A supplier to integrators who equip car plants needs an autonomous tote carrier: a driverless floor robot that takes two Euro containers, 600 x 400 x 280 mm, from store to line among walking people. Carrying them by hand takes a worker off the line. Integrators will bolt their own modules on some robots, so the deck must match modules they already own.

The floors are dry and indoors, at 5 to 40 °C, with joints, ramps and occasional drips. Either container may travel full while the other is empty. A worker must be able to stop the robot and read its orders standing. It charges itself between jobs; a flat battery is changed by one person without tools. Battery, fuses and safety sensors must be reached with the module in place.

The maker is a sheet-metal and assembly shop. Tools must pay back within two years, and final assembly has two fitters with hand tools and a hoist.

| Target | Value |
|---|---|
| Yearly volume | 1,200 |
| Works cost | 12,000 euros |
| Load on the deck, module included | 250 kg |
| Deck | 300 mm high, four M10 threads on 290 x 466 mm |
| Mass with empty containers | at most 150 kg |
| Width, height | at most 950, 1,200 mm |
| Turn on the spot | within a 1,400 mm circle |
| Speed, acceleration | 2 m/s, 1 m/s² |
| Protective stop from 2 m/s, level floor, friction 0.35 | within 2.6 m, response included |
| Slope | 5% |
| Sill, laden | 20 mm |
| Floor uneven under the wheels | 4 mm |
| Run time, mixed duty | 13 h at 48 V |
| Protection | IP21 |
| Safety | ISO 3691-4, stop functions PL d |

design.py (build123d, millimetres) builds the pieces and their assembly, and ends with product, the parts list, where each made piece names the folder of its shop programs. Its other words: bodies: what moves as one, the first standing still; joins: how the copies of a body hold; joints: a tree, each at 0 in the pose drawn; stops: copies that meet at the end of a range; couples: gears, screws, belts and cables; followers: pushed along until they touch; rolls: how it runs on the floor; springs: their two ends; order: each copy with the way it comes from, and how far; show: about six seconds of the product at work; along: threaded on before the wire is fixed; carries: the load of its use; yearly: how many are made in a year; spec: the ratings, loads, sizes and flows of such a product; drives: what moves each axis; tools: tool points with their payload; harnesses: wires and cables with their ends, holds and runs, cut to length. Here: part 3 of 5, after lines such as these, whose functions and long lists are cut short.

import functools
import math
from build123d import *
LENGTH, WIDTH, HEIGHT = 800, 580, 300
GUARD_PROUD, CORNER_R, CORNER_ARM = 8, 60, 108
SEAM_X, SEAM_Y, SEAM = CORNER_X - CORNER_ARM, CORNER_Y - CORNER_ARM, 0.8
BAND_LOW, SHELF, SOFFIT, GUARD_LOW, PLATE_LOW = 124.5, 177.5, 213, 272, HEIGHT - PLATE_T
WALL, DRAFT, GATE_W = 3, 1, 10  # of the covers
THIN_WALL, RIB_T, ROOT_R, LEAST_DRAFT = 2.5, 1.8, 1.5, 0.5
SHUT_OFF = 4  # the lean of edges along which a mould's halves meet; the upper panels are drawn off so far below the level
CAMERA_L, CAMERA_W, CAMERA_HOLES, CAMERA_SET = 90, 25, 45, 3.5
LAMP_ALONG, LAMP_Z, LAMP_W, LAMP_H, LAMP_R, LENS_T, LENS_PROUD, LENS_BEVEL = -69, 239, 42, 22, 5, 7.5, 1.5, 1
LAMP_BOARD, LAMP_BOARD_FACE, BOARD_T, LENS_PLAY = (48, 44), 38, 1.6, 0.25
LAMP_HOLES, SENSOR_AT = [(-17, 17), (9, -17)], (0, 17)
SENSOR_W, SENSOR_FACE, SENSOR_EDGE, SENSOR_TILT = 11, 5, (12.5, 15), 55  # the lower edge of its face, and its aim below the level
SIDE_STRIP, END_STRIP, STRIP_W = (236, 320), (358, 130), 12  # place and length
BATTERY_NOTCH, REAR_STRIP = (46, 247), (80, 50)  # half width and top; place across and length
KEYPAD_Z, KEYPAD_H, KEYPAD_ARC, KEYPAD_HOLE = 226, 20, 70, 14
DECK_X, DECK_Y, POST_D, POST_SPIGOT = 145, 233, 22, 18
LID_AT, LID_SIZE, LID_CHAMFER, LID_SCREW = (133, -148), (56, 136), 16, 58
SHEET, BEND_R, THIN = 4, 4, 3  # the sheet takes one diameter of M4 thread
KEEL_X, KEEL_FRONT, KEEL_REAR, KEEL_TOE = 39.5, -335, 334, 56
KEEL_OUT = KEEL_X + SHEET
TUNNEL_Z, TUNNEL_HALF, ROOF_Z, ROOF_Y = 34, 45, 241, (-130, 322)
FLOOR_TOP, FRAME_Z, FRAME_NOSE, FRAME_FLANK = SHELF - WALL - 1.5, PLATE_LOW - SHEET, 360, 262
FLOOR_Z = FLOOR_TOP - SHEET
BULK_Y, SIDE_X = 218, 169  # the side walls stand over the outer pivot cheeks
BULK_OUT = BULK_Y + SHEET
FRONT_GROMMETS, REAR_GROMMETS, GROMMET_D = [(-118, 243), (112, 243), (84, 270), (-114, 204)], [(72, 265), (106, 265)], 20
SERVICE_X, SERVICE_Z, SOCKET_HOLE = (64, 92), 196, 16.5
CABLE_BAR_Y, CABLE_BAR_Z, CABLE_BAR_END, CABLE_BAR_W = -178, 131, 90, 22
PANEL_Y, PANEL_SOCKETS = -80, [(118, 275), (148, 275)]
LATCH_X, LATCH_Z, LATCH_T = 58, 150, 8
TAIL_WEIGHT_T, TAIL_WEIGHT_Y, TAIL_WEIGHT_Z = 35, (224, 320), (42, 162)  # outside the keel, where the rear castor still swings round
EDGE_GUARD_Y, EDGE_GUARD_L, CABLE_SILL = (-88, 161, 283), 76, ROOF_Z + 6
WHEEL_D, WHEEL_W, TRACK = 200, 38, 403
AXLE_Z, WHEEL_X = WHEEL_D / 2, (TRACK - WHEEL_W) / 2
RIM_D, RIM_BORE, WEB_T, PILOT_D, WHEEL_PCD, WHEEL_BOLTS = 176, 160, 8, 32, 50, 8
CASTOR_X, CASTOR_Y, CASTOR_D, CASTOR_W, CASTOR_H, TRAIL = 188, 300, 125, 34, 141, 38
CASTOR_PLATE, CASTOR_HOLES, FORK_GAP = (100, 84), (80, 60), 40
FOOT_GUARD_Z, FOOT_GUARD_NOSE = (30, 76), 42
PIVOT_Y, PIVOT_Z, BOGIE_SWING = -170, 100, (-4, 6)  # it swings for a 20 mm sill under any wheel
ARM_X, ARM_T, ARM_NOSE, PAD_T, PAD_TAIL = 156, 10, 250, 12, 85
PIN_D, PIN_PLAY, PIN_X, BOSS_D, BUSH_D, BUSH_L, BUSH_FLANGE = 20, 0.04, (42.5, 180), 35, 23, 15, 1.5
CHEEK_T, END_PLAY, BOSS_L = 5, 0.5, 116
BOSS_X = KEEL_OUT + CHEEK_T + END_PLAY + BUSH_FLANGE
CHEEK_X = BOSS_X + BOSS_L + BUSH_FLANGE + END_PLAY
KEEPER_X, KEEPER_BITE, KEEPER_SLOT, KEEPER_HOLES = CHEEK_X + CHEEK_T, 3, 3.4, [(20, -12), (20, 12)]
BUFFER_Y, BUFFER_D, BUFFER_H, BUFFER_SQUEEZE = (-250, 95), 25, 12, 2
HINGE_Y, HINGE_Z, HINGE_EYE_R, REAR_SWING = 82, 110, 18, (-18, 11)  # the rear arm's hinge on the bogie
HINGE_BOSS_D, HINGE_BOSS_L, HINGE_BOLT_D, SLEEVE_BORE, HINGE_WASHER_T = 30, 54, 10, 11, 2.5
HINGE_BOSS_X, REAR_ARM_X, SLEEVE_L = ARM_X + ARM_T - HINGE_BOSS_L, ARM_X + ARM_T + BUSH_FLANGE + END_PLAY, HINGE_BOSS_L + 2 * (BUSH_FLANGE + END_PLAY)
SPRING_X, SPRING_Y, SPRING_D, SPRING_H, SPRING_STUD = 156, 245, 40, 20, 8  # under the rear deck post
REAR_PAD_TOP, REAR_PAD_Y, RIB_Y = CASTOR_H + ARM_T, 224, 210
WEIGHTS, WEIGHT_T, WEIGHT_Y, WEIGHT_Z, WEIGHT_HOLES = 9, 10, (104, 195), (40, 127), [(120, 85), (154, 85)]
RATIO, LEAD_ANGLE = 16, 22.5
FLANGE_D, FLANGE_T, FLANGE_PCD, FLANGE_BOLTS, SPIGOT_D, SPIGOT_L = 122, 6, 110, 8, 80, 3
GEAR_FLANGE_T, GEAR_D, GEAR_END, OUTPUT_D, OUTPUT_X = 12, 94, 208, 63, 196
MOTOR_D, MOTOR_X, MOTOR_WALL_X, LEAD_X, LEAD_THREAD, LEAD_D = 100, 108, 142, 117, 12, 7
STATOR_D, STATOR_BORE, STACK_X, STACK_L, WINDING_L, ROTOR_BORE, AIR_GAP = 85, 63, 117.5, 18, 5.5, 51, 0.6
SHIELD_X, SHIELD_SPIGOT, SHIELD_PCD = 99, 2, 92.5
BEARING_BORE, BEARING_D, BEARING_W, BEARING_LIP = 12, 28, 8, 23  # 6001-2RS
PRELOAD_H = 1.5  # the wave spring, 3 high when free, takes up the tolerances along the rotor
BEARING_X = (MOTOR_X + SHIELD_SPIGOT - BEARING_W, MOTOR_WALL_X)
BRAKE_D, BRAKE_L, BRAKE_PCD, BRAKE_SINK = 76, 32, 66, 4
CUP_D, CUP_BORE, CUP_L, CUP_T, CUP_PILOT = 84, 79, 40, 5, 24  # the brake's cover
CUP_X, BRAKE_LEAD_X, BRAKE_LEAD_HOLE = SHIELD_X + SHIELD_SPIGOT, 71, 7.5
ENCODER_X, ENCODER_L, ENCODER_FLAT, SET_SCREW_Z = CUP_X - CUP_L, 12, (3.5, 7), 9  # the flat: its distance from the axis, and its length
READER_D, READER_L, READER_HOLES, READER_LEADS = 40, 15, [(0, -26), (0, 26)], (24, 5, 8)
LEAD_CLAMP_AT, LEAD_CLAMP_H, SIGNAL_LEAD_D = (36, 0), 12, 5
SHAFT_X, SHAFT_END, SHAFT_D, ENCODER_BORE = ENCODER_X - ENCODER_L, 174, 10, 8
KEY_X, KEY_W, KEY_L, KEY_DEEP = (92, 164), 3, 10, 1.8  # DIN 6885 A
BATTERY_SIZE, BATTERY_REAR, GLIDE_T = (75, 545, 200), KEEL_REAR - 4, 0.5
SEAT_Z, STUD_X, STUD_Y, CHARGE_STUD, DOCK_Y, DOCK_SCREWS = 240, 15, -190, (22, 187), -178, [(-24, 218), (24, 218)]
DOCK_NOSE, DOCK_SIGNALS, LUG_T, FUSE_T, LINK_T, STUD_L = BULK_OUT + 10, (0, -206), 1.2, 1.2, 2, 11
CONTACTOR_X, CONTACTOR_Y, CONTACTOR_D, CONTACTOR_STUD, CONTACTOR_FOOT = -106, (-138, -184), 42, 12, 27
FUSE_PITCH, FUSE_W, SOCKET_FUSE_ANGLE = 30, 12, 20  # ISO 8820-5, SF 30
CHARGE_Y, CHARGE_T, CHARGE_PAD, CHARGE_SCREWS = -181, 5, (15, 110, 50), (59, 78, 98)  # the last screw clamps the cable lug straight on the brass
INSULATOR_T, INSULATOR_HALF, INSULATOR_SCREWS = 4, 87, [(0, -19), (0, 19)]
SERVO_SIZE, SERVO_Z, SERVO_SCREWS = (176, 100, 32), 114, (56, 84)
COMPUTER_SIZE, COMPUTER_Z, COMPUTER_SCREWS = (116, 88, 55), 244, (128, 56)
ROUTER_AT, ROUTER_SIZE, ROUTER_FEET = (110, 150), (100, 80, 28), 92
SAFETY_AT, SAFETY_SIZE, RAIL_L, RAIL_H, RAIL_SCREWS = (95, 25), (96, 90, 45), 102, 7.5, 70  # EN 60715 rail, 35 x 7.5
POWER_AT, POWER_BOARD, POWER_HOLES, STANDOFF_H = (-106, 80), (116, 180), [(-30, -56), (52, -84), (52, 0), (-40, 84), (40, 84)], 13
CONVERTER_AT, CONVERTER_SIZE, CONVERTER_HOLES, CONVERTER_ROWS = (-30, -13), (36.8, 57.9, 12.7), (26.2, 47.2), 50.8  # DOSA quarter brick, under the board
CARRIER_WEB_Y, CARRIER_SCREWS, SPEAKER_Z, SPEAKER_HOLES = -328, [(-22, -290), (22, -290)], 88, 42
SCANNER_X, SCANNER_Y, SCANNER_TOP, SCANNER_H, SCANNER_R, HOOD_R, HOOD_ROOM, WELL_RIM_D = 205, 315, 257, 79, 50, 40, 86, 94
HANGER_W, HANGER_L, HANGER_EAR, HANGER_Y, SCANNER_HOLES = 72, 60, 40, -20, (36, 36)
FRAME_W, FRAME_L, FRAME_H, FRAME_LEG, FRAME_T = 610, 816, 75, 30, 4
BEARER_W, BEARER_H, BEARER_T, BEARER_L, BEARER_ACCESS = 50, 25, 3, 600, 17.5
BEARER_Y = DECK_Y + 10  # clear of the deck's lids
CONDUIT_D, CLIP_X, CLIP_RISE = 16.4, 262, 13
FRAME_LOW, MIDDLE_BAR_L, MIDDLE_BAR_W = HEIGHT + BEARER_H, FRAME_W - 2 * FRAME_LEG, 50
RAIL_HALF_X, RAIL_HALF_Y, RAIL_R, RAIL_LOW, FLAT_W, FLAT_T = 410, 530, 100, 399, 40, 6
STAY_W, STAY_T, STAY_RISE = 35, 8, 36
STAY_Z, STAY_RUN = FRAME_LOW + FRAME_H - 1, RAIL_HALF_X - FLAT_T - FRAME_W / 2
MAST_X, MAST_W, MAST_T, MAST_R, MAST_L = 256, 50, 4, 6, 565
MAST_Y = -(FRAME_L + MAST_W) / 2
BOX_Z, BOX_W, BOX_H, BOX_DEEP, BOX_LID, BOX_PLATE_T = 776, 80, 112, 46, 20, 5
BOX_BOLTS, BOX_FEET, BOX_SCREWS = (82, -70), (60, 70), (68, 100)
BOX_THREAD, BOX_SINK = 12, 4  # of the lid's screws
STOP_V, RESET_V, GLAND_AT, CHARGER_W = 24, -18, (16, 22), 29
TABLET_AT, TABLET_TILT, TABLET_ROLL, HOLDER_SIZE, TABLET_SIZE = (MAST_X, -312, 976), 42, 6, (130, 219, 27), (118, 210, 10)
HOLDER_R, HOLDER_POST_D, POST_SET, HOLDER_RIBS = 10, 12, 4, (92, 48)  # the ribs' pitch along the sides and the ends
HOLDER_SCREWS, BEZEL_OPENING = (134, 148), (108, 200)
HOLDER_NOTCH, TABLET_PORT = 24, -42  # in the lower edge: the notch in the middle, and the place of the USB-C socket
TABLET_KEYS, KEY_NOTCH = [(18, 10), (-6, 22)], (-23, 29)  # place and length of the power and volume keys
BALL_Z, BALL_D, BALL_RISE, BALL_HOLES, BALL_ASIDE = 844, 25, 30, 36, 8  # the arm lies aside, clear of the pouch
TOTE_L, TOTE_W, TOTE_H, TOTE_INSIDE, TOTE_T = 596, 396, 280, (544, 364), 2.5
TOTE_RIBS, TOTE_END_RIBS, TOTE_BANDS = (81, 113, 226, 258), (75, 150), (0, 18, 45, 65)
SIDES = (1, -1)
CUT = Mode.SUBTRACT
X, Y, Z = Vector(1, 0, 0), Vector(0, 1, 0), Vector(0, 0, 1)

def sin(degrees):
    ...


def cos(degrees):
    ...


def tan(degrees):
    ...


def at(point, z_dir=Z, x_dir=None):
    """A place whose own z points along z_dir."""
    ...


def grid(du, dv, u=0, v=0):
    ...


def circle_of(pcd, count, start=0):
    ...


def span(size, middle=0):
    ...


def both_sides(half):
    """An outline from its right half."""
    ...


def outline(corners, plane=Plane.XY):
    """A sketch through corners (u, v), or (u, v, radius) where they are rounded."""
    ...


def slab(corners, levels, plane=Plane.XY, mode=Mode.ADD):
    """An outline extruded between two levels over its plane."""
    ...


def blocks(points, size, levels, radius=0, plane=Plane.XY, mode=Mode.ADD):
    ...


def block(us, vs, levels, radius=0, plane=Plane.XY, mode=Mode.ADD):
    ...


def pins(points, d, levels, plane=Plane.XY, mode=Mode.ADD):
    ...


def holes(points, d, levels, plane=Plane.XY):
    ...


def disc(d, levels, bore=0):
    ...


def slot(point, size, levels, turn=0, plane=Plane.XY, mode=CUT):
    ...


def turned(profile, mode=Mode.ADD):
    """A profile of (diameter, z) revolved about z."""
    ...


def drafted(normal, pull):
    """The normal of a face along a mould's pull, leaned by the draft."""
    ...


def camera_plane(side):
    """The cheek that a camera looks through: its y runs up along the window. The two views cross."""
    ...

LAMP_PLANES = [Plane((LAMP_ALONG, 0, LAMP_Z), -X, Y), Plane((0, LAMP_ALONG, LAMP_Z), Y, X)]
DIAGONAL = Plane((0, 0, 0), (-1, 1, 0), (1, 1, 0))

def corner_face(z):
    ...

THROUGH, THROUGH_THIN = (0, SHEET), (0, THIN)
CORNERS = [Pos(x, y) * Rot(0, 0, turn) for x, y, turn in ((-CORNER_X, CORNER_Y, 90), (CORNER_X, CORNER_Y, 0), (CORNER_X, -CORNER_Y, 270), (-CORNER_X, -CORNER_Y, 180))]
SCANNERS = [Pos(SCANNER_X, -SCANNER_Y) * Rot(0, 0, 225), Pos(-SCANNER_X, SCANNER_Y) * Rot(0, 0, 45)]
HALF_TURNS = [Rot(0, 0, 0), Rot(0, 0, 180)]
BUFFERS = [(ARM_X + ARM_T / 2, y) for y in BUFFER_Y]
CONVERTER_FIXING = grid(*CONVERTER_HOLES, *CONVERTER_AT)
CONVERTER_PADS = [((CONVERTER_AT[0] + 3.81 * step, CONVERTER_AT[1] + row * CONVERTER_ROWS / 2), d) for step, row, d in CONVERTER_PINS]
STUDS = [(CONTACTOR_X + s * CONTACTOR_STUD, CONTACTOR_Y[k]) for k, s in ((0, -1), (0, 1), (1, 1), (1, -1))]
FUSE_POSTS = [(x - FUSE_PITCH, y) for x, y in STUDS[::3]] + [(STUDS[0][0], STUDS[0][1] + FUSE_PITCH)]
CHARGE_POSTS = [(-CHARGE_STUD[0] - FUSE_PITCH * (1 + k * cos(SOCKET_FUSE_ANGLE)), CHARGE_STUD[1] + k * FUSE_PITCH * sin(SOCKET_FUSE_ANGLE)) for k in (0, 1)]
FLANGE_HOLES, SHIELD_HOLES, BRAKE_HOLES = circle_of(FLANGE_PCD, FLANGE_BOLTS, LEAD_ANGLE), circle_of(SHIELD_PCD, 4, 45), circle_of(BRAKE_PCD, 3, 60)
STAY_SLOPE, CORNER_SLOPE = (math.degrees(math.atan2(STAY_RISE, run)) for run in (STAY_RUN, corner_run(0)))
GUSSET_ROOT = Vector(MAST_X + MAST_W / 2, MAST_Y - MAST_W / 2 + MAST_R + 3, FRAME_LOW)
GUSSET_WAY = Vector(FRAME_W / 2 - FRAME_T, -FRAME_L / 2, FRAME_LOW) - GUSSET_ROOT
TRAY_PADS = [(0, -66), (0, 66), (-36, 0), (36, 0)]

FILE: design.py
def tray_notch(us, floor):
    flare = (HOLDER_SIZE[2] - floor) * tan(SHUT_OFF)
    return [(us[0] - flare, HOLDER_SIZE[2]), (us[0], floor, ROOT_R), (us[1], floor, ROOT_R), (us[1] + flare, HOLDER_SIZE[2])]


def make_tablet_bezel():
    with BuildPart() as bezel:
        block(span(HOLDER_SIZE[0]), span(HOLDER_SIZE[1]), THROUGH_THIN, HOLDER_R)
        pins(grid(*HOLDER_SCREWS), HOLDER_POST_D, THROUGH_THIN)
        block(span(BEZEL_OPENING[0]), span(BEZEL_OPENING[1]), THROUGH_THIN, 4, mode=CUT)
        block(span(HOLDER_NOTCH), (-HOLDER_SIZE[1], -TABLET_SIZE[1] / 2), THROUGH_THIN, 2, mode=CUT)
        holes(grid(*HOLDER_SCREWS), 4.8, THROUGH_THIN)
    return bezel.part


# Bought units

def hexagon(across, levels, mode=Mode.ADD):
    slab(circle_of(across / cos(30), 6), levels, mode=mode)


def make_cap_screw(d, length):
    head, key = {3: (5.5, 2.5), 4: (7, 3), 5: (8.5, 4), 6: (10, 5), 8: (13, 6), 10: (16, 8)}[d]
    with BuildPart() as screw:
        turned([(0, -length), (0.8 * d, -length), (d, 0.1 * d - length), (d, 0), (head, 0), (head, 0.9 * d), (head - 0.2 * d, d), (0, d)])
        hexagon(key, (0.45 * d, d), CUT)
    return screw.part


def make_button_screw(d, length):
    head, key = {3: (5.7, 2), 4: (7.6, 2.5), 5: (9.5, 3), 6: (10.5, 4), 8: (14, 5)}[d]
    with BuildPart() as screw:
        turned([(0, -length), (0.8 * d, -length), (d, 0.1 * d - length), (d, 0), (head, 0), (head, 0.1 * d), (0.85 * head, 0.3 * d), (0.5 * head, 0.55 * d), (0, 0.55 * d)])
        hexagon(key, (0.15 * d, d), CUT)
    return screw.part


def make_sunk_screw(d, length):
    with BuildPart() as screw:
        turned([(0, -length), (0.8 * d, -length), (d, 0.1 * d - length), (d, -0.62 * d), (2.24 * d, 0), (0, 0)])
        hexagon({4: 2.5, 5: 3}[d], (-0.44 * d, 0), CUT)
    return screw.part


def make_tapping_screw():
    with BuildPart() as screw:
        turned([(0, -9.5), (0.6, -9.5), (2.9, -7.2), (2.9, 0), (5.5, 0), (5.5, 1.4), (3.7, 2.4), (0, 2.4)])
        for turn in (0, 90):
            slot((0, 0), (3, 0.7), (1.2, 2.4), turn)
    return screw.part


def make_set_screw():
    with BuildPart() as screw:
        disc(3, (-4, 0))
        hexagon(1.5, (-1.5, 0), CUT)
    return screw.part


def make_thumb_screw():
    with BuildPart() as screw:
        turned([(0, -10), (6, -10), (6, 0), (12, 0), (12, 10), (24, 10), (24, 15), (0, 15)])
        holes(circle_of(25, 18), 2.4, (10, 15))
    return screw.part

def make_cover_knob():
    with BuildPart() as knob:
        turned([(0, -12), (4, -12), (4, 0), (10, 0), (10, 20), (16, 20), (16, 34, 1), (0, 34)])
        holes(circle_of(17, 14), 2, (20, 34))
    return knob.part


def make_nut(d):
    across, high = {5: (8, 4.7), 6: (10, 5.2), 16: (19, 3), 22: (26, 5)}[d]
    with BuildPart() as nut:
        hexagon(across, (0, high))
        holes([(0, 0)], d, (0, high))
    return nut.part


def make_lock_nut(d):
    collar, high = {5: (7.5, 6.2), 6: (9.4, 7)}[d]
    with BuildPart() as nut:
        add(make_nut(d))
        turned([(d, 0), (collar, 0), (collar, high - 0.7), (collar - 1.2, high), (d, high)])
    return nut.part


def make_pad(size):
    with BuildPart() as pad:
        block(span(size[0]), span(size[1]), (0, size[2]))
    return pad.part


def make_ring(d, bore, levels):
    with BuildPart() as ring:
        disc(d, levels, bore)
    return ring.part


def make_bearing_ring(d, bore):
    with BuildPart() as ring:
        disc(d, (0, BEARING_W), bore)
        chamfer(ring.edges().filter_by(GeomType.CIRCLE), 0.3)
    return ring.part


def make_standoff():
    with BuildPart() as post:
        hexagon(5.5, (0, STANDOFF_H))
        disc(3, (-4, 0))
        holes([(0, 0)], 3, (STANDOFF_H - 7, STANDOFF_H))
    return post.part


def make_stud_post(high):
    with BuildPart() as post:
        hexagon(13, (0, high))
        disc(4, (-SHEET, 0))
        disc(6, (high, high + STUD_L))
    return post.part


def make_key():
    with BuildPart() as key:
        slot((0, 0), (KEY_L, KEY_W), (0, KEY_W), 90, Plane.YZ, Mode.ADD)
    return key.part


def make_grommet(bore, grip, hole=GROMMET_D):
    with BuildPart() as grommet:
        turned([(bore, -3), (hole - 1, -3), (hole + 1.6, 0), (hole, 0), (hole, grip), (hole + 5, grip), (hole + 5, grip + 2, 0.8), (bore, grip + 2)])
    return grommet.part


def make_edge_guard():
    with BuildPart() as guard:
        slab([(0, 0), (SHEET, 0), (SHEET, -7), (SHEET + 1, -7), (SHEET + 1, 1, 0.9), (0, 1, 0.9)], span(EDGE_GUARD_L), Plane.XZ)
    return guard.part


def make_lead_bush(hole, bore, length):
    with BuildPart() as bush:
        turned([(bore, -length), (hole - 0.4, -length), (hole + 0.3, 1 - length), (hole + 0.3, 0), (hole + 3, 0), (hole + 3, 2, 0.8), (bore, 2)])
    return bush.part


def make_motor_gland():
    """Drawn closed on the leads."""
    with BuildPart() as gland:
        turned([(0, -6), (LEAD_THREAD, -6), (LEAD_THREAD, 6), (13.5, 6), (13.5, 17, 2.5), (0, 17)])
        for levels in ((0, 3), (6, 13)):
            hexagon(14, levels)
        holes([(0, 0)], LEAD_D, (-6, 17))
    return gland.part


def make_lead_clamp():
    _, apart, high = READER_LEADS
    with BuildPart() as clamp:
        block(span(8), span(20), (0, LEAD_CLAMP_H), 1)
        holes([(s * apart, high) for s in SIDES], SIGNAL_LEAD_D, span(8), Plane.YZ)
        holes([(0, 0)], 3.2, (0, LEAD_CLAMP_H))
    return clamp.part


def make_pivot_bush():
    with BuildPart() as bush:
        turned([(PIN_D, -BUSH_L), (BUSH_D - 1.2, -BUSH_L), (BUSH_D + 0.06, 1.2 - BUSH_L), (BUSH_D + 0.06, 0), (30, 0), (30, BUSH_FLANGE), (PIN_D, BUSH_FLANGE)])
    return bush.part


def make_buffer():
    with BuildPart() as buffer:
        turned([(0, -BUFFER_H), (BUFFER_D - 2, -BUFFER_H), (BUFFER_D, 0), (6, 0), (6, 12), (0, 12)])
    return buffer.part


def make_rear_spring():
    """Drawn squeezed, as under the rated load."""
    high = FLOOR_Z - REAR_PAD_TOP
    with BuildPart() as spring:
        turned([(0, -ARM_T), (SPRING_STUD, -ARM_T), (SPRING_STUD, 0), (SPRING_D, 0), (SPRING_D - 1, high, 4), (0, high)])
    return spring.part


def make_tyre():
    with BuildPart() as tyre:
        turned([(RIM_D, 0), (WHEEL_D, 0, 4), (WHEEL_D, WHEEL_W, 4), (RIM_D, WHEEL_W)])
    return tyre.part


CASTOR_AXLE = (TRAIL, CASTOR_D / 2 - CASTOR_H)


def make_castor_plate():
    with BuildPart() as plate:
        block(span(CASTOR_PLATE[0]), span(CASTOR_PLATE[1]), (-3, 0), 8)
        turned([(0, -3), (50, -3), (50, -6), (58, -6), (58, -9), (0, -9)])
        holes(grid(*CASTOR_HOLES), 9, (-3, 0))
    return plate.part


def make_castor_fork():
    y, z = CASTOR_AXLE
    low, top = (level - CASTOR_H for level in FOOT_GUARD_Z)
    with BuildPart() as fork:
        block(span(FORK_GAP + 11), (-FOOT_GUARD_NOSE, TRAIL), (low, top), 5)  # the foot guard
        block(span(FORK_GAP + 6), (2.5 - FOOT_GUARD_NOSE, 2 * TRAIL), (low, top), 2.5, mode=CUT)
        slab([(-20, low), (TRAIL - 11, top - 22), (TRAIL - 11, top), (2 * TRAIL, top), (2 * TRAIL, low)], span(2 * FORK_GAP), Plane.YZ, CUT)
        slab([(-28, -10), (30, -10), (y + 16, z - 14, 12), (y - 16, z - 14, 12)], span(FORK_GAP + 6), Plane.YZ)
        block(span(FORK_GAP), span(CASTOR_D + 10, y), (-CASTOR_H, -13), mode=CUT)
        turned([(0, -9), (58.2, -9), (58.2, -5.9), (50.2, -5.9), (50.2, -3.6), (64, -3.6), (68, -6), (68, -13), (0, -13)])  # the race, without a kingpin
        pins([CASTOR_AXLE], 10, span(FORK_GAP), Plane.YZ)
        for side in SIDES:
            slab([(y + u, z + v) for u, v in circle_of(18, 6)], (side * (FORK_GAP / 2 + 3), side * (FORK_GAP / 2 + 8)), Plane.YZ)
    return fork.part


def make_castor_wheel():
    half = [(10.1, FORK_GAP / 2 - 0.1), (24, FORK_GAP / 2 - 0.1), (26, CASTOR_W / 2), (96, CASTOR_W / 2 - 1), (98, CASTOR_W / 2 - 4), (102, CASTOR_W / 2), (CASTOR_D, CASTOR_W / 2, 7)]
    with BuildPart() as wheel:
        turned(half + [(c[0], -c[1], *c[2:]) for c in reversed(half)])
    return wheel.part


GEAR_X, HUB_FACE = ARM_X + ARM_T, WHEEL_X + WHEEL_W - WEB_T


def make_gear_case():
    end, seat, back = GEAR_END - GEAR_X, OUTPUT_X - GEAR_X, -ARM_T - SPIGOT_L
    with BuildPart() as case:
        turned([(20.2, back), (SPIGOT_D - 1, back), (SPIGOT_D - 0.03, back + 0.5), (SPIGOT_D - 0.03, 0), (FLANGE_D, 0), (FLANGE_D, GEAR_FLANGE_T), (GEAR_D, GEAR_FLANGE_T),
                (GEAR_D, end - 2), (GEAR_D - 4, end), (OUTPUT_D + 0.1, end), (OUTPUT_D + 0.1, seat + 8.05), (76.1, seat + 8.05), (76.1, seat - 0.05),
                (24.2, seat - 0.05), (24.2, seat - 3.1), (20.2, seat - 3.1)])
        holes(FLANGE_HOLES, 5, (0, GEAR_FLANGE_T))
    return case.part


def make_gear_output():
    back = OUTPUT_X - HUB_FACE
    with BuildPart() as flange:
        turned([(0, back), (76, back), (76, back + 8), (OUTPUT_D, back + 8), (OUTPUT_D, 0), (PILOT_D - 0.03, 0), (PILOT_D - 0.03, 5.5), (PILOT_D - 1, 6), (0, 6)])
        holes(circle_of(WHEEL_PCD, WHEEL_BOLTS), 6, (-12, 0))
    return flange.part


def make_gear_input():
    back, floor, seat = 1 - ARM_T - SPIGOT_L, SHAFT_END + 1.5 - GEAR_X, OUTPUT_X - GEAR_X
    with BuildPart() as sun:
        disc(20, (back, seat - 0.2))
        disc(24, (seat - 3, seat - 0.2))
        holes([(0, 0)], SHAFT_D, (back, floor))
        block((0, SHAFT_D / 2 + 1.4), span(KEY_W), (back, floor), mode=CUT)
    return sun.part


def make_stator():
    with BuildPart() as stack:
        disc(STATOR_D - 0.05, (0, STACK_L), STATOR_BORE)
        with Locations((0, 0, STACK_L / 2)), PolarLocations(STATOR_BORE / 2, 18):
            Box(2.4, 1.2, STACK_L, mode=CUT)
    return stack.part


def make_windings():
    with BuildPart() as coils:
        turned([(STATOR_BORE + 3, 0), (STATOR_D - 5, 0), (STATOR_D - 5, WINDING_L, 2), (STATOR_BORE + 3, WINDING_L, 2)])
        with Locations((0, 0, WINDING_L)), PolarLocations((STATOR_D + STATOR_BORE) / 4, 18):
            Box(12, 1, 1.5 * WINDING_L, mode=CUT)
    return coils.part


def make_magnet_rotor():
    with BuildPart() as rotor:
        disc(STATOR_BORE - 2 * AIR_GAP, (-2, STACK_L + 2), ROTOR_BORE)
        chamfer(rotor.edges().filter_by(GeomType.CIRCLE).group_by(SortBy.RADIUS)[0], 0.5)
        with Locations((0, 0, STACK_L / 2)), PolarLocations(STATOR_BORE / 2 - AIR_GAP, 20):
            Box(5, 0.5, STACK_L + 4, mode=CUT)
    return rotor.part


def make_brake_body():
    with BuildPart() as body:
        turned([(19, 9.65), (BRAKE_D, 9.65), (BRAKE_D, BRAKE_L - 0.8), (BRAKE_D - 1.6, BRAKE_L), (19, BRAKE_L)])
        disc(BRAKE_D - 1, (5.65, 9.5), 19)  # the armature, drawn released
        pins(BRAKE_HOLES, 7, (0, 10))
        holes(BRAKE_HOLES, 4.3, (0, BRAKE_L))
        holes(BRAKE_HOLES, 7.6, (BRAKE_L - BRAKE_SINK, BRAKE_L))
        block((BRAKE_D / 2 - 6, BRAKE_D), span(8), (BRAKE_L - 8, BRAKE_L), mode=CUT)  # its lead leaves from this notch
    return body.part


def make_brake_disc():
    with BuildPart() as rotor:
        turned([(SHAFT_D, 0.1), (57, 0.1), (57, 5.5), (18, 5.5), (18, 14), (SHAFT_D, 14)])
        block((0, SHAFT_D / 2 + 1.4), span(KEY_W), (0, 14), mode=CUT)
    return rotor.part


def make_encoder_ring():
    with BuildPart() as ring:
        turned([(ENCODER_BORE + 1, 0), (20.4, 0), (20.4, 6), (15, 6), (15, ENCODER_L), (ENCODER_BORE, ENCODER_L), (ENCODER_BORE, 0.5)])
        block((ENCODER_FLAT[0] + 0.02, 5), span(6), (6, ENCODER_L))  # the flat of its bore
        holes([(0, SET_SCREW_Z)], 3, (0, 10), Plane.YZ)
    return ring.part


def make_encoder_reader():
    reach, apart, high = READER_LEADS
    with BuildPart() as reader:
        disc(READER_D, (0, READER_L))
        slot((0, 0), (2 * READER_HOLES[1][1] + 12, 16), THROUGH_THIN, 90, mode=Mode.ADD)
        turned([(0, -2), (CUP_PILOT - 0.8, -2), (CUP_PILOT - 0.03, -1.6), (CUP_PILOT - 0.03, 0), (0, 0)])
        pins([(s * apart, high) for s in SIDES], 8, (0, reach), Plane.YZ)
        holes([(0, 0)], 21.4, (-2, ENCODER_L + 1))
        holes(READER_HOLES, 3.4, THROUGH_THIN)
    return reader.part


def make_battery():
    wide, long, high = BATTERY_SIZE
    with BuildPart() as pack:
        block(span(wide), (0, high), (0, long), 5, Plane.XZ)
        block(span(wide), (-long, DOCK_Y - BATTERY_REAR), (FLOOR_Z - TUNNEL_Z - SHEET - GLIDE_T, high), mode=CUT)  # its contacts meet the dock in this step
        block((-10, 30), (20, 92), span(14), 9, Plane.YZ)  # handle
        block((0, 21), (29, 83), span(14), 4, Plane.YZ, CUT)
    return pack.part


def make_glide_tape():
    with BuildPart() as tape:
        block(span(19), (-BATTERY_SIZE[1], 0), (0, GLIDE_T))
    return tape.part


def make_battery_dock():
    with BuildPart() as dock:
        block(span(68), (-BULK_Y, DOCK_Y), (FLOOR_TOP, SEAT_Z), 3)
        block(span(60), span(18, CHARGE_STUD[1]), (BULK_Y, DOCK_NOSE), 3, Plane.XZ)
        pins([(s * STUD_X, STUD_Y) for s in SIDES], 6, (SEAT_Z, SEAT_Z + STUD_L))
        pins([(s * CHARGE_STUD[0], CHARGE_STUD[1]) for s in SIDES], 6, (DOCK_NOSE, DOCK_NOSE + STUD_L), Plane.XZ)
        holes(DOCK_SCREWS, 4, (BULK_Y - 12, BULK_Y), Plane.XZ)
        sockets([DOCK_SIGNALS], (15, 10), SEAT_Z)
    return dock.part


def make_fuse():
    with BuildPart() as fuse:
        block(span(FUSE_PITCH + FUSE_W, FUSE_PITCH / 2), span(FUSE_W), (0, FUSE_T), 3)
        block(span(14, FUSE_PITCH / 2), span(FUSE_W + 1), (0, 7), 2)
        holes([(0, 0), (FUSE_PITCH, 0)], 6.6, (0, FUSE_T))
    return fuse.part


def converter_plan(levels):
    blocks([CONVERTER_AT], CONVERTER_SIZE[:2], levels, 2)
    holes(CONVERTER_FIXING, 3.3, levels)


def make_converter():
    """It hangs under the power board, with its base plate screwed down on the chassis floor."""
    with BuildPart() as brick:
        converter_plan((-CONVERTER_SIZE[2], 0))
        for point, d in CONVERTER_PADS:
            pins([point], d, (0, 3))
    return brick.part


def make_thermal_pad():
    with BuildPart() as pad:
        converter_plan((-STANDOFF_H, -CONVERTER_SIZE[2]))
    return pad.part


def make_contactor():
    top = SEAT_Z - FLOOR_TOP
    with BuildPart() as contactor:
        slot((0, 0), (2 * CONTACTOR_FOOT + 12, 20), THROUGH, mode=Mode.ADD)
        turned([(0, 0), (CONTACTOR_D, 0), (CONTACTOR_D, top - 3, 3), (0, top - 3)])
        pins([(s * CONTACTOR_STUD, 0) for s in SIDES], 12, (top - 4, top))
        pins([(s * CONTACTOR_STUD, 0) for s in SIDES], 6, (top, top + STUD_L))
        holes([(s * CONTACTOR_FOOT, 0) for s in SIDES], 4.5, THROUGH)
    return contactor.part


def flanged_case(size, feet):
    block(span(size[0]), span(size[1]), (0, size[2]), 3)
    block(span(size[0] - 20), span(feet + 10), THROUGH, 3)
    holes([(0, v) for v in span(feet)], 4.5, THROUGH)


def sockets(points, size, face, plane=Plane.XY, out=1):
    """Socket housings that stand 2 proud of a case."""
    blocks(points, size, (face, face + 2 * out), plane=plane)


ROUTER_PORTS = {"computer": (-30, -18), "deck": (38, -22), "front": (14, 0), "rear": (-4, 22), "safety": (-12, -28), "supply": (-38, 8)}
SAFETY_PORTS = {"right brake": (-41, -33, 2), "right speed": (-22, -33, 6), "stop": (8, -33, 8), "left brake": (36, -33, 2), "servo": (-20, -11, 6), "left speed": (24, -11, 6),
                "coils": (-30, 11, 6), "front": (22, 11, 12), "supply": (-26, 33, 10), "rear": (22, 33, 12), "brake": (42, -11, 2), "charge": (-41, -11, 2)}  # place and poles
SAFETY_NETWORK = (2, -11)
SERVO_FRONT_PORTS = {"safety": (60, 20), "data": (-60, 20), "logic": (-60, 2)}
SERVO_PORTS = {"encoder": (60, 24), "motor": (78, 25)}


def make_router():
    with BuildPart() as case:
        flanged_case(ROUTER_SIZE, ROUTER_FEET)
        sockets(ROUTER_PORTS.values(), (16, 15), ROUTER_SIZE[2])
    return case.part


def make_din_rail():
    with BuildPart() as rail:
        slab(both_sides([(13.5, 0), (13.5, RAIL_H - 1), (17.5, RAIL_H - 1), (17.5, RAIL_H), (12.5, RAIL_H), (12.5, 1)]), span(RAIL_L, (RAIL_L - SAFETY_SIZE[0]) / 2), Plane.YZ)
        holes([(u, 0) for u in span(RAIL_SCREWS)], 4.5, (0, 1))
    return rail.part


def rail_foot(wide):
    """Catches that grip under the rail's lips."""
    slab(both_sides([(17, -3), (17, -1), (17.5, -1), (17.5, 0)]), span(wide), Plane.YZ, CUT)


def make_safety_controller():
    wide, long, high = SAFETY_SIZE
    with BuildPart() as case:
        block(span(wide), span(long), (-3, high), 2)
        rail_foot(wide)
        for u, v, poles in SAFETY_PORTS.values():
            sockets([(u, v)], (3.81 * poles + 1, 12), high)
        sockets([SAFETY_NETWORK], (16, 15), high)
    return case.part


def make_end_bracket():
    wide = RAIL_L - SAFETY_SIZE[0]
    with BuildPart() as bracket:
        block(span(wide), span(48), (-3, 28))
        rail_foot(wide)
    return bracket.part


def make_servo_controller():
    wide, high, deep = SERVO_SIZE
    with BuildPart() as case:
        block(span(wide), span(high), (0, deep), 4)
        for u in range(-18, 19, 6):
            block(span(3, u), span(high), (deep - 7, deep), mode=CUT)
        holes(grid(*SERVO_SCREWS), 4.5, (0, deep))
        holes(grid(*SERVO_SCREWS), 9, (7, deep))
        for (u, v), size in zip(SERVO_PORTS.values(), ((12, 16), (16, 46))):
            sockets([(s * u, v) for s in SIDES], size, 0, out=-1)
        sockets(SERVO_FRONT_PORTS.values(), (22, 10), deep)
    return case.part


def make_computer():
    wide, high, deep = COMPUTER_SIZE
    with BuildPart() as case:
        block(span(wide), span(high), (0, deep), 4)
        block(span(COMPUTER_SCREWS[0] + 10), span(COMPUTER_SCREWS[1] + 12), THROUGH, 3)
        holes(grid(*COMPUTER_SCREWS), 4.5, THROUGH)
        for u in range(-28, 29, 7):
            block(span(3.5, u), (-30, high), (deep - 6, deep), mode=CUT)
        pins([(s * 44, 10) for s in SIDES], 9, (deep, deep + 50))  # two antennas
    return case.part


def make_speaker():
    with BuildPart() as speaker:
        block(span(52), span(52), (0, 2), 5)
        turned([(0, 2), (48, 2), (30, 12), (36, 12), (36, 22), (0, 22)])
        turned([(0, 0), (44, 0), (14, 8), (0, 5)], CUT)
        holes(grid(SPEAKER_HOLES, SPEAKER_HOLES), 3.4, (0, 2))
    return speaker.part


def make_camera():
    with BuildPart() as camera:
        slot((0, 0), (CAMERA_L, CAMERA_W), (-CAMERA_W, 0), 90, mode=Mode.ADD)
        fillet(camera.edges().group_by(Axis.Z)[-1], 2)
        for v, d in ((-32, 8), (-17, 9), (12, 11), (32, 9)):  # imagers and projector
            holes([(0, v)], d, (-1.5, 0))
            pins([(0, v)], d - 4, (-1.5, -0.3))
        holes([(0, v) for v in span(CAMERA_HOLES)], 3, (-CAMERA_W, 5 - CAMERA_W))
    return camera.part


SCANNER_NECK = SOFFIT + 5 - SCANNER_TOP


def make_scanner():
    """It hangs upside down from its base at z = 0 and faces +y."""
    with BuildPart() as scanner:
        disc(2 * SCANNER_R, (SCANNER_NECK, 0))
        slab(both_sides([(SCANNER_R, -52, 6), (SCANNER_R, 0)]), (SCANNER_NECK, 0))
        block(span(44), (-68, -50), (SCANNER_NECK + 4, -2), 3)  # system plug
        holes(grid(*SCANNER_HOLES, v=HANGER_Y), 5, (-9, 0))
    return scanner.part


def make_scanner_hood():
    with BuildPart() as hood:
        turned([(0, SCANNER_NECK), (2 * HOOD_R, SCANNER_NECK), (2 * HOOD_R, SCANNER_NECK - 6), (2 * HOOD_R - 10, 5 - SCANNER_H), (2 * HOOD_R - 7, 5 - SCANNER_H),
                (2 * HOOD_R - 7, -SCANNER_H, 1.5), (0, -SCANNER_H)])
    return hood.part


def make_proximity_sensor():
    """A time-of-flight module on an angled header. From under the guard its 25 degree cone meets the floor 105 to 290 outside the cover."""
    v, w = SENSOR_EDGE
    top = (v + SENSOR_FACE * cos(SENSOR_TILT), w + SENSOR_FACE * sin(SENSOR_TILT))
    with BuildPart() as sensor:
        slab([(-2, 0), (top[0], 0), top, (v, w), (v, 2.5), (-2, 2.5)], span(SENSOR_W), Plane.YZ)
    return sensor.part


def make_light_strip(length):
    with BuildPart() as strip:
        block(span(length), span(STRIP_W), (-WALL, 0))
        block(span(length + 6), span(STRIP_W + 6), (0, 5), 1)
    return strip.part


def make_keypad():
    with BuildPart() as pad:
        low, top = span(KEYPAD_H, KEYPAD_Z)
        section = [(corner_face(low), low), (CORNER_R + 3, low), (CORNER_R + 3, top), (corner_face(top), top)]
        revolve(outline(section, Plane.XZ.rotated((0, 0, 45 - KEYPAD_ARC / 2))), Axis.Z, KEYPAD_ARC)
        for turn in (-24, -8, 8, 24):  # power, resume, stop and mode
            pins([(0, KEYPAD_Z)], 13, (CORNER_R + 1, CORNER_R + 4.5), DIAGONAL.rotated((0, 0, turn)))
    return pad.part


def panel_body():
    """An M16 x 1.5 barrel behind a hexagon that seats on the panel."""
    hexagon(19, (0, 3))
    disc(16, (-12, 0))


def make_panel_socket():
    with BuildPart() as socket:
        panel_body()
        disc(14, (3, 13), 12)  # IEC 61076-2-101, M12
    return socket.part


def make_mast_plug():
    with BuildPart() as plug:
        turned([(0, -9), (12, -9), (12, 0), (15, 0), (15, 12), (13, 13), (13, 30), (9, 40), (0, 40)])
    return plug.part


def make_selector_switch():
    with BuildPart() as switch:
        panel_body()
        disc(18, (3, 8))
        block(span(5), span(17), (8, 20), 2)
    return switch.part


def make_usb_charger():
    with BuildPart() as charger:
        turned([(0, -8), (16, -8), (16, 0), (38, 0), (38, 15, 4), (0, 15)])
        with Locations(*[(17.5 * s * sin(40), -17.5 * cos(40), 7) for s in SIDES]):  # two pilot lamps
            Sphere(2.5)
    return charger.part


def make_gland():
    with BuildPart() as gland:
        hexagon(20, (0, 4))
        turned([(0, -8), (16, -8), (16, 4), (21, 4), (21, 18, 3), (0, 18)])
        holes([(0, 0)], 11, (-8, 18))
        holes([(0, 0)], CONDUIT_D, (4, 18))
    return gland.part


def make_conduit_clip():
    with BuildPart() as clip:
        block(span(14), span(21), (0, CLIP_RISE + 6), 2)
        holes([(0, CLIP_RISE)], CONDUIT_D, span(14), Plane.YZ)
        holes([(0, 0)], 3.4, (0, 2))
        holes([(0, 0)], 8, (2, CLIP_RISE))
    return clip.part


def box_half(deep, hollow):
    block(span(BOX_W), span(BOX_H), (0, deep), WALL + 1)
    block(span(BOX_W - 2 * WALL), span(BOX_H - 2 * WALL), hollow, 1, mode=CUT)
    blocks(grid(*BOX_SCREWS), (10, 10), (0, deep), 3)


def make_stop_box():
    with BuildPart() as box:
        box_half(BOX_DEEP, (WALL, BOX_DEEP))
        holes(grid(*BOX_SCREWS), 4, (BOX_DEEP - BOX_THREAD, BOX_DEEP))
        holes(grid(*BOX_FEET), 4.8, (0, WALL))
        holes([GLAND_AT], SOCKET_HOLE, (BOX_H / 2 - WALL, BOX_H), Plane.XZ)
        holes([(0, CHARGER_W)], SOCKET_HOLE, (-BOX_H, WALL - BOX_H / 2), Plane.XZ)
    return box.part


def make_stop_box_lid():
    with BuildPart() as lid:
        box_half(BOX_LID, (0, BOX_LID - WALL))  # without the seal that is foamed into its rim
        chamfer(lid.edges().group_by(Axis.Z)[-1], 1)
        holes(grid(*BOX_SCREWS), 4.8, (0, BOX_LID))
        holes(grid(*BOX_SCREWS), 7.8, (BOX_LID - BOX_SINK, BOX_LID))
        holes([(0, STOP_V), (0, RESET_V)], 22.5, (0, BOX_LID))  # IEC 60947-5-1: 22.3 to 22.7
    return lid.part


def make_switch_body():
    """Collar and barrel of a 22 mm control."""
    with BuildPart() as body:
        turned([(0, -15), (19, -15), (20, -13), (19, -13), (19, -11), (22, -11), (22, 0), (29.5, 0), (29.5, 11, 1.5), (22.7, 11), (22.7, 1), (0, 1)])
    return body.part


def make_stop_head():
    with BuildPart() as head:
        turned([(0, 6), (22.5, 6), (22.5, 18), (40, 18, 1.5), (40, 33, 8), (0, 35)])
    return head.part


def make_reset_key():
    with BuildPart() as key:
        turned([(0, 5), (22.5, 5), (22.5, 11.5, 0.8), (0, 11.5)])
    return key.part


def make_contact_block(poles):
    with BuildPart() as contacts:
        block(span(29), span(29), (-19, -15), 2)
        turned([(20.1, -15), (22.5, -15), (22.5, -11), (19.1, -11), (19.1, -13), (20.1, -13)])  # the collar that snaps over the barrel's end
        block(span(36), span(10 * poles), (-38, -19), 1)
    return contacts.part


def make_tablet():
    with BuildPart() as tablet:
        block(span(TABLET_SIZE[0]), span(TABLET_SIZE[1]), (0, TABLET_SIZE[2]), 8)
        block(span(TABLET_SIZE[0] - 5), span(TABLET_SIZE[1] - 5), (TABLET_SIZE[2] - 1.5, TABLET_SIZE[2]), 5.5, mode=CUT)
        for v, length in TABLET_KEYS:
            slot((v, TABLET_SIZE[2] / 2), (length, 3), (TABLET_SIZE[0] / 2, TABLET_SIZE[0] / 2 + 1), plane=Plane.YZ, mode=Mode.ADD)
    return tablet.part


def make_tablet_screen():
    with BuildPart() as glass:
        block(span(TABLET_SIZE[0] - 8), span(TABLET_SIZE[1] - 8), (TABLET_SIZE[2] - 1.5, TABLET_SIZE[2] - 0.5), 4)
    return glass.part


def make_ball_base():
    with BuildPart() as base:
        slab([(0, -32, 6), (19, 0, 12), (0, 32, 6), (-19, 0, 12)], (0, 5))
        disc(11, (5, BALL_RISE))
        with Locations((0, 0, BALL_RISE)):
            Sphere(BALL_D / 2)
        holes([(0, v) for v in span(BALL_HOLES)], 4.5, (0, 5))
    return base.part


HOLDER = at(TABLET_AT, (0, -sin(TABLET_TILT), cos(TABLET_TILT))) * Rot(0, TABLET_ROLL, 0) * Pos(0, 0, -HOLDER_SIZE[2] - THIN)
BALL_BASES = [at((MAST_X + BALL_ASIDE, -FRAME_L / 2, BALL_Z), Y), HOLDER * at((BALL_ASIDE, 0, 0), -Z)]
BALLS = [(base * Pos(0, 0, BALL_RISE)).position for base in BALL_BASES]
BALL_SPAN = (BALLS[1] - BALLS[0]).length


def make_ball_jaw(bore):
    """One of the two jaws that a wing screw draws onto both balls."""
    with BuildPart() as jaw:
        slot((0, 0), (BALL_SPAN + 26, 28), (7.5, 17), mode=Mode.ADD)
        fillet(jaw.edges().group_by(Axis.Z)[-1], 5)
        with Locations(*[(u, 0, 0) for u in span(BALL_SPAN)]):
            Sphere(BALL_D / 2, mode=CUT)
        holes([(0, 0)], bore, (0, 17))
    return jaw.part


def make_wing_screw():
    with BuildPart() as screw:
        turned([(0, -34), (6, -34), (6, 0), (14, 0), (12, 12), (0, 12)])
        slot((0, 0), (40, 6), (4, 16), mode=Mode.ADD)
    return screw.part


def make_tote():
    long, wide = (size + 2 * TOTE_T for size in TOTE_INSIDE)
    full = (0, TOTE_H)
    with BuildPart() as tote:
        block(span(long), span(wide), full)
        block(span(114), span(TOTE_W - 6), (TOTE_H - 61, TOTE_H - 56))  # label clips
        block(span(TOTE_L - 4), span(TOTE_W - 24), (TOTE_H - TOTE_BANDS[1], TOTE_H))
        blocks(grid(TOTE_L - 17, TOTE_W - 17), (15, 15), full, 7)  # corner posts
        blocks([(s * x, 0) for s in SIDES for x in TOTE_RIBS], (3, TOTE_W - 1), full)
        blocks([(0, s * y) for s in SIDES for y in (*TOTE_END_RIBS, wide / 2 - 1.5)], (TOTE_L - 4, 3), full)
        blocks([(0, TOTE_H - drop - 1.5) for drop in (*TOTE_BANDS, TOTE_H - 18, TOTE_H - 3)], (TOTE_L, 3), span(TOTE_W), plane=Plane.XZ)
        with BuildPart(mode=CUT):
            block(span(TOTE_L + 9), span(TOTE_W + 9), full)
            block(span(TOTE_L), span(TOTE_W), full, 8, mode=CUT)
            block(span(TOTE_INSIDE[0]), span(TOTE_INSIDE[1]), (4, TOTE_H), 4)
            block(span(TOTE_L - 24), span(TOTE_INSIDE[1] - 8), (TOTE_H - 12, TOTE_H))  # the ledge that the next tote stands on
            blocks([(0, -115), (0, 115)], (TOTE_L + 2, 30), (TOTE_H - 12, TOTE_H))  # notches for straps and grippers
            block(span(62), span(TOTE_W + 2), (TOTE_H - 2, TOTE_H))
            block(span(120), (TOTE_H - 105, TOTE_H - 72), span(TOTE_L + 2), 12, Plane.YZ)  # hand holes
            pins([(s * 266, 88) for s in SIDES], 9, span(TOTE_W + 2), Plane.XZ)
    return tote.part


# Where each copy stands

def lengthwise(x, thick):
    """A plate drawn in (y, z), on both sides, with its inner face at x."""
    return [Location(Plane.YZ.offset(x)), Location(Plane.YZ.offset(-x - thick))]


def crosswise(y, thick):
    """A plate drawn in (x, z) with its front face at y, and the same turned over on the other side."""
    return [at((0, y + thick, 0), -Y), at((0, y, 0), Y, -X)]


def on_axle(x, outward=1):
    """Places on both drives at a station; their x is the way that the leads leave."""
    return [at((s * x, 0, AXLE_Z), X * s * outward, LEAD) for s in SIDES]


def each(places, points, z=0, way=1):
    """Places at points of other places; way -1 turns them over."""
    return [place * at((u, v, z), Z * way) for place in places for u, v in points]


def across(x, points, outward=1):
    return [at((s * x, y, z), X * s * outward) for s in SIDES for y, z in points]


def corner_stay_place(a, b):
    out = Vector(a, b).normalized()
    along, normal = out * cos(CORNER_SLOPE) + Z * sin(CORNER_SLOPE), Z * cos(CORNER_SLOPE) - out * sin(CORNER_SLOPE)
    return at(Vector(a * FRAME_W / 2, b * FRAME_L / 2, STAY_Z) - normal * (STAY_T / 2), normal * (a * b), along)


LEAD = Vector(0, -cos(LEAD_ANGLE), sin(LEAD_ANGLE))
HERE, MIDDLE = [Location()], [(0, 0)]
CASTOR_SPOTS = [(s * CASTOR_X, end * CASTOR_Y) for end in (-1, 1) for s in SIDES]
CASTORS = each(HERE, CASTOR_SPOTS, CASTOR_H)
CASTOR_PADS = [at((x, y, CASTOR_H + (PAD_T if y < 0 else ARM_T) * (x * y > 0)), Z * -x * y, X * x) for x, y in CASTOR_SPOTS]
LAMPS = [corner * lamp.location for corner in CORNERS for lamp in LAMP_PLANES]
CHEEKS = [camera_plane(s).location for s in SIDES]
BULKHEAD = [at((0, -BULK_OUT, 0), -Y)]
BOX = [at((MAST_X, MAST_Y - MAST_W / 2 - BOX_PLATE_T, BOX_Z), -Y)]
BOX_FACE, CONTROLS = BOX_DEEP + BOX_LID, [(0, STOP_V), (0, RESET_V)]
BOX_PORTS = [BOX[0] * at((GLAND_AT[0], -BOX_H / 2, GLAND_AT[1]), -Y), BOX[0] * at((0, BOX_H / 2, CHARGER_W), Y)]
DECK_SOCKETS = [at((s * x, PANEL_Y, z), -Y) for s in SIDES for x, z in PANEL_SOCKETS]
SERVICE = [at((x, BULK_OUT, SERVICE_Z), Y) for x in (SERVICE_X[1], -SERVICE_X[0], SERVICE_X[0])]
SPEAKER = [at((0, CARRIER_WEB_Y + SHEET, SPEAKER_Z), Y)]
STRIPS = [Rot(0, 0, turn) * Pos(0, -reach, SOFFIT + WALL) for turn, reach in ((270, SIDE_STRIP[0]), (180, END_STRIP[0]), (90, SIDE_STRIP[0]), (0, END_STRIP[0]))]

PADS = [at((0, CHARGE_Y, TUNNEL_Z - INSULATOR_T), -Z, X * s) for s in SIDES]
STUD_NUTS = [Pos(x, y, SEAT_Z + stack) for (x, y), stack in zip(STUDS + [(-STUD_X, STUD_Y), (STUD_X, STUD_Y)] + FUSE_POSTS,
                                                                (2 * FUSE_T, LINK_T, LINK_T, FUSE_T + LUG_T, LUG_T, 2 * LUG_T, *[FUSE_T + LUG_T] * 3))]
CHARGE_NUTS = [at((x, -DOCK_NOSE - stack, z), -Y) for (x, z), stack in zip([(s * CHARGE_STUD[0], CHARGE_STUD[1]) for s in SIDES] + CHARGE_POSTS,
                                                                           (2 * LUG_T, FUSE_T, 2 * FUSE_T + LUG_T, FUSE_T + LUG_T))]
CLIP = at((CLIP_X, BEARER_W / 2 - BEARER_Y, HEIGHT + BEARER_H / 2), Y)
PIVOT, HINGE = Pos(PIVOT_Y, PIVOT_Z), [(HINGE_Y, HINGE_Z)]
POWER = [Pos(*POWER_AT, FLOOR_TOP + STANDOFF_H)]
BALL_LINE = BALLS[1] - BALLS[0]
BALL_ARM = at((BALLS[0] + BALLS[1]) / 2, BALL_LINE.cross(X).cross(BALL_LINE), BALL_LINE)

PLACES = {
    "Tunnel floor": [at((0, 0, TUNNEL_Z + SHEET), -Z, -X)],
    "Keel wall": [at((KEEL_X, 0, 0), X, Y)],
    "Right keel wall": [at((-KEEL_X, 0, 0), -X, -Y)],
    "Tunnel roof": [Pos(0, 0, ROOF_Z)],
    "Front bulkhead": crosswise(-BULK_OUT, SHEET)[:1],
    "Rear bulkhead": crosswise(BULK_Y, SHEET),
    "Side wall": lengthwise(SIDE_X, SHEET),
    "Data floor": [Pos(0, 0, FLOOR_Z)],
    "Power floor": [Pos(0, 0, FLOOR_Z)],
    "Top frame": [Pos(0, 0, FRAME_Z)],
    "Deck post": each(HERE, grid(2 * DECK_X, 2 * DECK_Y), FLOOR_TOP),
    "Socket panel": crosswise(PANEL_Y, SHEET),
    "Toe plate": crosswise(KEEL_FRONT - SHEET, SHEET)[:1],
    "Latch lug": crosswise(KEEL_REAR - LATCH_T, LATCH_T),
    "Tail weight": lengthwise(KEEL_OUT, TAIL_WEIGHT_T),
    "Inner cheek": [p * PIVOT for p in lengthwise(KEEL_OUT, CHEEK_T)],
    "Cable bar": [at((0, CABLE_BAR_Y, CABLE_BAR_Z), Z, X * s) for s in SIDES],
    "Pivot cheek": [p * PIVOT for p in lengthwise(CHEEK_X, CHEEK_T)],
    "Rear arm": lengthwise(REAR_ARM_X, ARM_T),
    "Rear rib": crosswise(RIB_Y, CHEEK_T),
    "Front pad": CASTOR_PADS[:2],
    "Rear pad": CASTOR_PADS[2:],
    "Bogie arm": lengthwise(ARM_X, ARM_T),
    "Pivot boss": across(BOSS_X, [(PIVOT_Y, PIVOT_Z)]),
    "Hinge boss": across(HINGE_BOSS_X, HINGE),
    "Hinge sleeve": across(REAR_ARM_X, HINGE, -1),
    "Pivot pin": [at((s * PIN_X[0], PIVOT_Y, PIVOT_Z), X * s, Y) for s in SIDES],
    "Pin keeper": [p * PIVOT for p in lengthwise(KEEPER_X, THIN)],
    "Traction weight": [lengthwise(ARM_X - WEIGHT_T * (k + 1), WEIGHT_T)[side] for side in (0, 1) for k in range(WEIGHTS)],
    "Wheel hub": on_axle(WHEEL_X),
    "Motor housing": on_axle(MOTOR_X),
    "End shield": on_axle(SHIELD_X),
    "Rotor shaft": on_axle(SHAFT_X),
    "Brake cover": on_axle(CUP_X, -1),
    "Battery lever": [at((0, KEEL_REAR + SHEET, LATCH_Z), -Y)],
    "Scanner hanger": each(SCANNERS, [(0, HANGER_Y)], SCANNER_TOP),
    "Camera carrier": HERE,
    "Pad insulator": [at((0, CHARGE_Y, TUNNEL_Z), -Z)],
    "Charging pad": PADS,
    "Contactor link": [at((STUDS[1][0], sum(CONTACTOR_Y) / 2, SEAT_Z), Z, Y)],
    "Terminal cover": HERE,
    "Power board": POWER,
    "Converter": POWER,
    "Thermal pad": POWER,
    "Lamp board": each(LAMPS, MIDDLE, LAMP_BOARD_FACE - BOARD_T),
    "Front cover": HERE,
    "Camera rim": CHEEKS,
    "Well rim": [turn * at((SCANNER_X, -SCANNER_Y, SHELF - (SCANNER_Y - SEAM_Y) * sin(DRAFT)), drafted(Z, -Y)) for turn in HALF_TURNS],
    "Rear cover": HALF_TURNS[1:],
    "Side hatch": HALF_TURNS,
    "Side panel": HALF_TURNS,
    "End panel": HERE,
    "Rear panel": HALF_TURNS[1:],
    "Scanner corner": CORNERS[::2],
    "Keypad corner": [CORNERS[1]],
    "Corner cover": [CORNERS[3]],
    "Corner guard": CORNERS,
    "Lamp lens": each(LAMPS, MIDDLE, CORNER_R + LENS_PROUD - LENS_T),
    "Top plate": [Pos(0, 0, PLATE_LOW)],
    "Connector lid": [Pos(-LID_AT[0], LID_AT[1], PLATE_LOW)],
    "Cable lid": [Pos(*LID_AT, PLATE_LOW)],
    "Lid gasket": [Pos(s * LID_AT[0], LID_AT[1], PLATE_LOW) for s in SIDES],
    "Frame end": [turn * Pos(0, -FRAME_L / 2, FRAME_LOW) for turn in HALF_TURNS],
    "Frame side": [turn * Rot(0, 0, 90) * Pos(0, -FRAME_W / 2, FRAME_LOW) for turn in HALF_TURNS],
    "Middle bar": [Pos(0, 0, FRAME_LOW + FRAME_T - FLAT_T)],
    "Divider": [at((0, FRAME_T / 2, FRAME_LOW + FRAME_T), -Y)],
    "Bearer": each(HALF_TURNS, [(0, -BEARER_Y)], HEIGHT + BEARER_H / 2),
    "Guard rail": each(HALF_TURNS, MIDDLE, RAIL_LOW),
    "Side stay": [turn * Pos(FRAME_W / 2, 0, STAY_Z) * Rot(0, -STAY_SLOPE, 0) for turn in HALF_TURNS],
    "Corner stay": [corner_stay_place(a, b) for a in SIDES for b in SIDES],
    "Mast": [Pos(MAST_X, MAST_Y, FRAME_LOW)],
    "Mast gusset": [at(GUSSET_ROOT, GUSSET_WAY.cross(Z), GUSSET_WAY)],
    "Mast cap": [Pos(MAST_X, MAST_Y, FRAME_LOW + MAST_L)],
    "Box plate": each(BOX, MIDDLE, -BOX_PLATE_T),
    "Stop box": BOX,
    "Stop box lid": each(BOX, MIDDLE, BOX_DEEP),
    "Tablet tray": [HOLDER],
    "Tablet bezel": each([HOLDER], MIDDLE, HOLDER_SIZE[2]),
    "Tyre": on_axle(WHEEL_X),
    "Castor plate": CASTORS,
    "Castor fork": CASTORS,
    "Castor wheel": [c * at((0, *CASTOR_AXLE), X) for c in CASTORS],
    "Pivot bush": [at((s * x, PIVOT_Y, PIVOT_Z), X * s * way) for s in SIDES for x, way in ((BOSS_X, -1), (BOSS_X + BOSS_L, 1))],
    "Hinge bush": [p for pair in zip(across(HINGE_BOSS_X, HINGE, -1), across(HINGE_BOSS_X + HINGE_BOSS_L, HINGE)) for p in pair],
    "Rear spring": [Pos(s * SPRING_X, SPRING_Y, REAR_PAD_TOP) for s in SIDES],
    "Bogie buffer": each(HERE, [(s * x, y) for s in SIDES for x, y in BUFFERS], FLOOR_Z),
    "Gear case": on_axle(GEAR_X),
    "Gear output": on_axle(HUB_FACE),
    "Gear input": on_axle(GEAR_X),
    "Stator": on_axle(STACK_X),
    "Windings": [p for pair in zip(on_axle(STACK_X, -1), on_axle(STACK_X + STACK_L)) for p in pair],
    "Magnet rotor": on_axle(STACK_X),
    "Bearing inner ring": [p for pair in zip(*map(on_axle, BEARING_X)) for p in pair],
    "Bearing outer ring": [p for pair in zip(*map(on_axle, BEARING_X)) for p in pair],
    "Preload washer": on_axle(BEARING_X[0] - PRELOAD_H),
    "Key": [p * Pos(SHAFT_D / 2 - KEY_DEEP, 0) for pair in zip(*map(on_axle, KEY_X)) for p in pair],
    "Brake body": on_axle(SHIELD_X, -1),
    "Brake disc": on_axle(SHIELD_X, -1),
    "Encoder ring": on_axle(ENCODER_X, -1),
    "Encoder reader": on_axle(ENCODER_X, -1),
    "Motor gland": [p * at((MOTOR_D / 2, 0, 0), X) for p in on_axle(LEAD_X)],
    "Lead clamp": each(on_axle(ENCODER_X, -1), [LEAD_CLAMP_AT]),
    "Brake bush": [p * at((CUP_D / 2, 0, 0), X) for p in on_axle(BRAKE_LEAD_X)],
    "Glide tape": [Pos(s * 22, BATTERY_REAR, TUNNEL_Z + SHEET) for s in SIDES],
    "Battery": [Pos(0, BATTERY_REAR, TUNNEL_Z + SHEET + GLIDE_T)],
    "Battery pad": [at((0, KEEL_REAR, LATCH_Z), -Y)],
    "Tablet pad": each([HOLDER], TRAY_PADS, THIN_WALL),
    "Edge guard": [at((s * KEEL_X, y, CABLE_SILL), Z, X * s) for s in SIDES for y in EDGE_GUARD_Y],
    "Battery dock": HERE,
    "Main fuse": [at((*STUDS[0], SEAT_Z), Z, Y)],
    "Board fuse": [at((*STUDS[0], SEAT_Z + FUSE_T), Z, -X)],
    "Branch fuse": [at((*STUDS[3], SEAT_Z), Z, -X), at((CHARGE_POSTS[0][0], -DOCK_NOSE - FUSE_T, CHARGE_STUD[1]), -Y, (-cos(SOCKET_FUSE_ANGLE), 0, sin(SOCKET_FUSE_ANGLE)))],
    "Charge fuse": [at((-CHARGE_STUD[0], -DOCK_NOSE, CHARGE_STUD[1]), -Y, -X)],
    "Fuse post": each(HERE, FUSE_POSTS, FLOOR_TOP),
    "Charge post": each(BULKHEAD, CHARGE_POSTS),
    "Contactor": [Pos(CONTACTOR_X, y, FLOOR_TOP) for y in CONTACTOR_Y],
    "Router": [Pos(*ROUTER_AT, FLOOR_TOP)],
    "DIN rail": [Pos(*SAFETY_AT, FLOOR_TOP)],
    "End bracket": [Pos(SAFETY_AT[0] + RAIL_L / 2, SAFETY_AT[1], FLOOR_TOP + RAIL_H)],
    "Safety controller": [Pos(*SAFETY_AT, FLOOR_TOP + RAIL_H)],
    "Servo controller": each(BULKHEAD, [(0, SERVO_Z)]),
    "Computer": each(BULKHEAD, [(0, COMPUTER_Z)]),
    "Speaker": SPEAKER,
    "Camera": each(CHEEKS, MIDDLE, -CAMERA_SET),
    "Scanner": each(SCANNERS, MIDDLE, SCANNER_TOP),
    "Scanner hood": each(SCANNERS, MIDDLE, SCANNER_TOP),
    "Proximity sensor": each(LAMPS, [SENSOR_AT], LAMP_BOARD_FACE),
    "Side light": STRIPS[2::-2],
    "End light": STRIPS[3:],
    "Rear light": each(STRIPS[1:2], [(x, 0) for x in span(2 * REAR_STRIP[0])]),
    "Keypad": [CORNERS[1]],
    "Deck socket": DECK_SOCKETS[:1],
    "Signal socket": DECK_SOCKETS[3:],
    "Network socket": [DECK_SOCKETS[1]],
    "Power socket": [DECK_SOCKETS[2]],
    "Charging socket": SERVICE[1:2],
    "Battery switch": SERVICE[2:],
    "Brake switch": SERVICE[:1],
    "Panel nut": each(DECK_SOCKETS + SERVICE, MIDDLE, -SHEET, -1) + each(BOX_PORTS, MIDDLE, -WALL, -1),
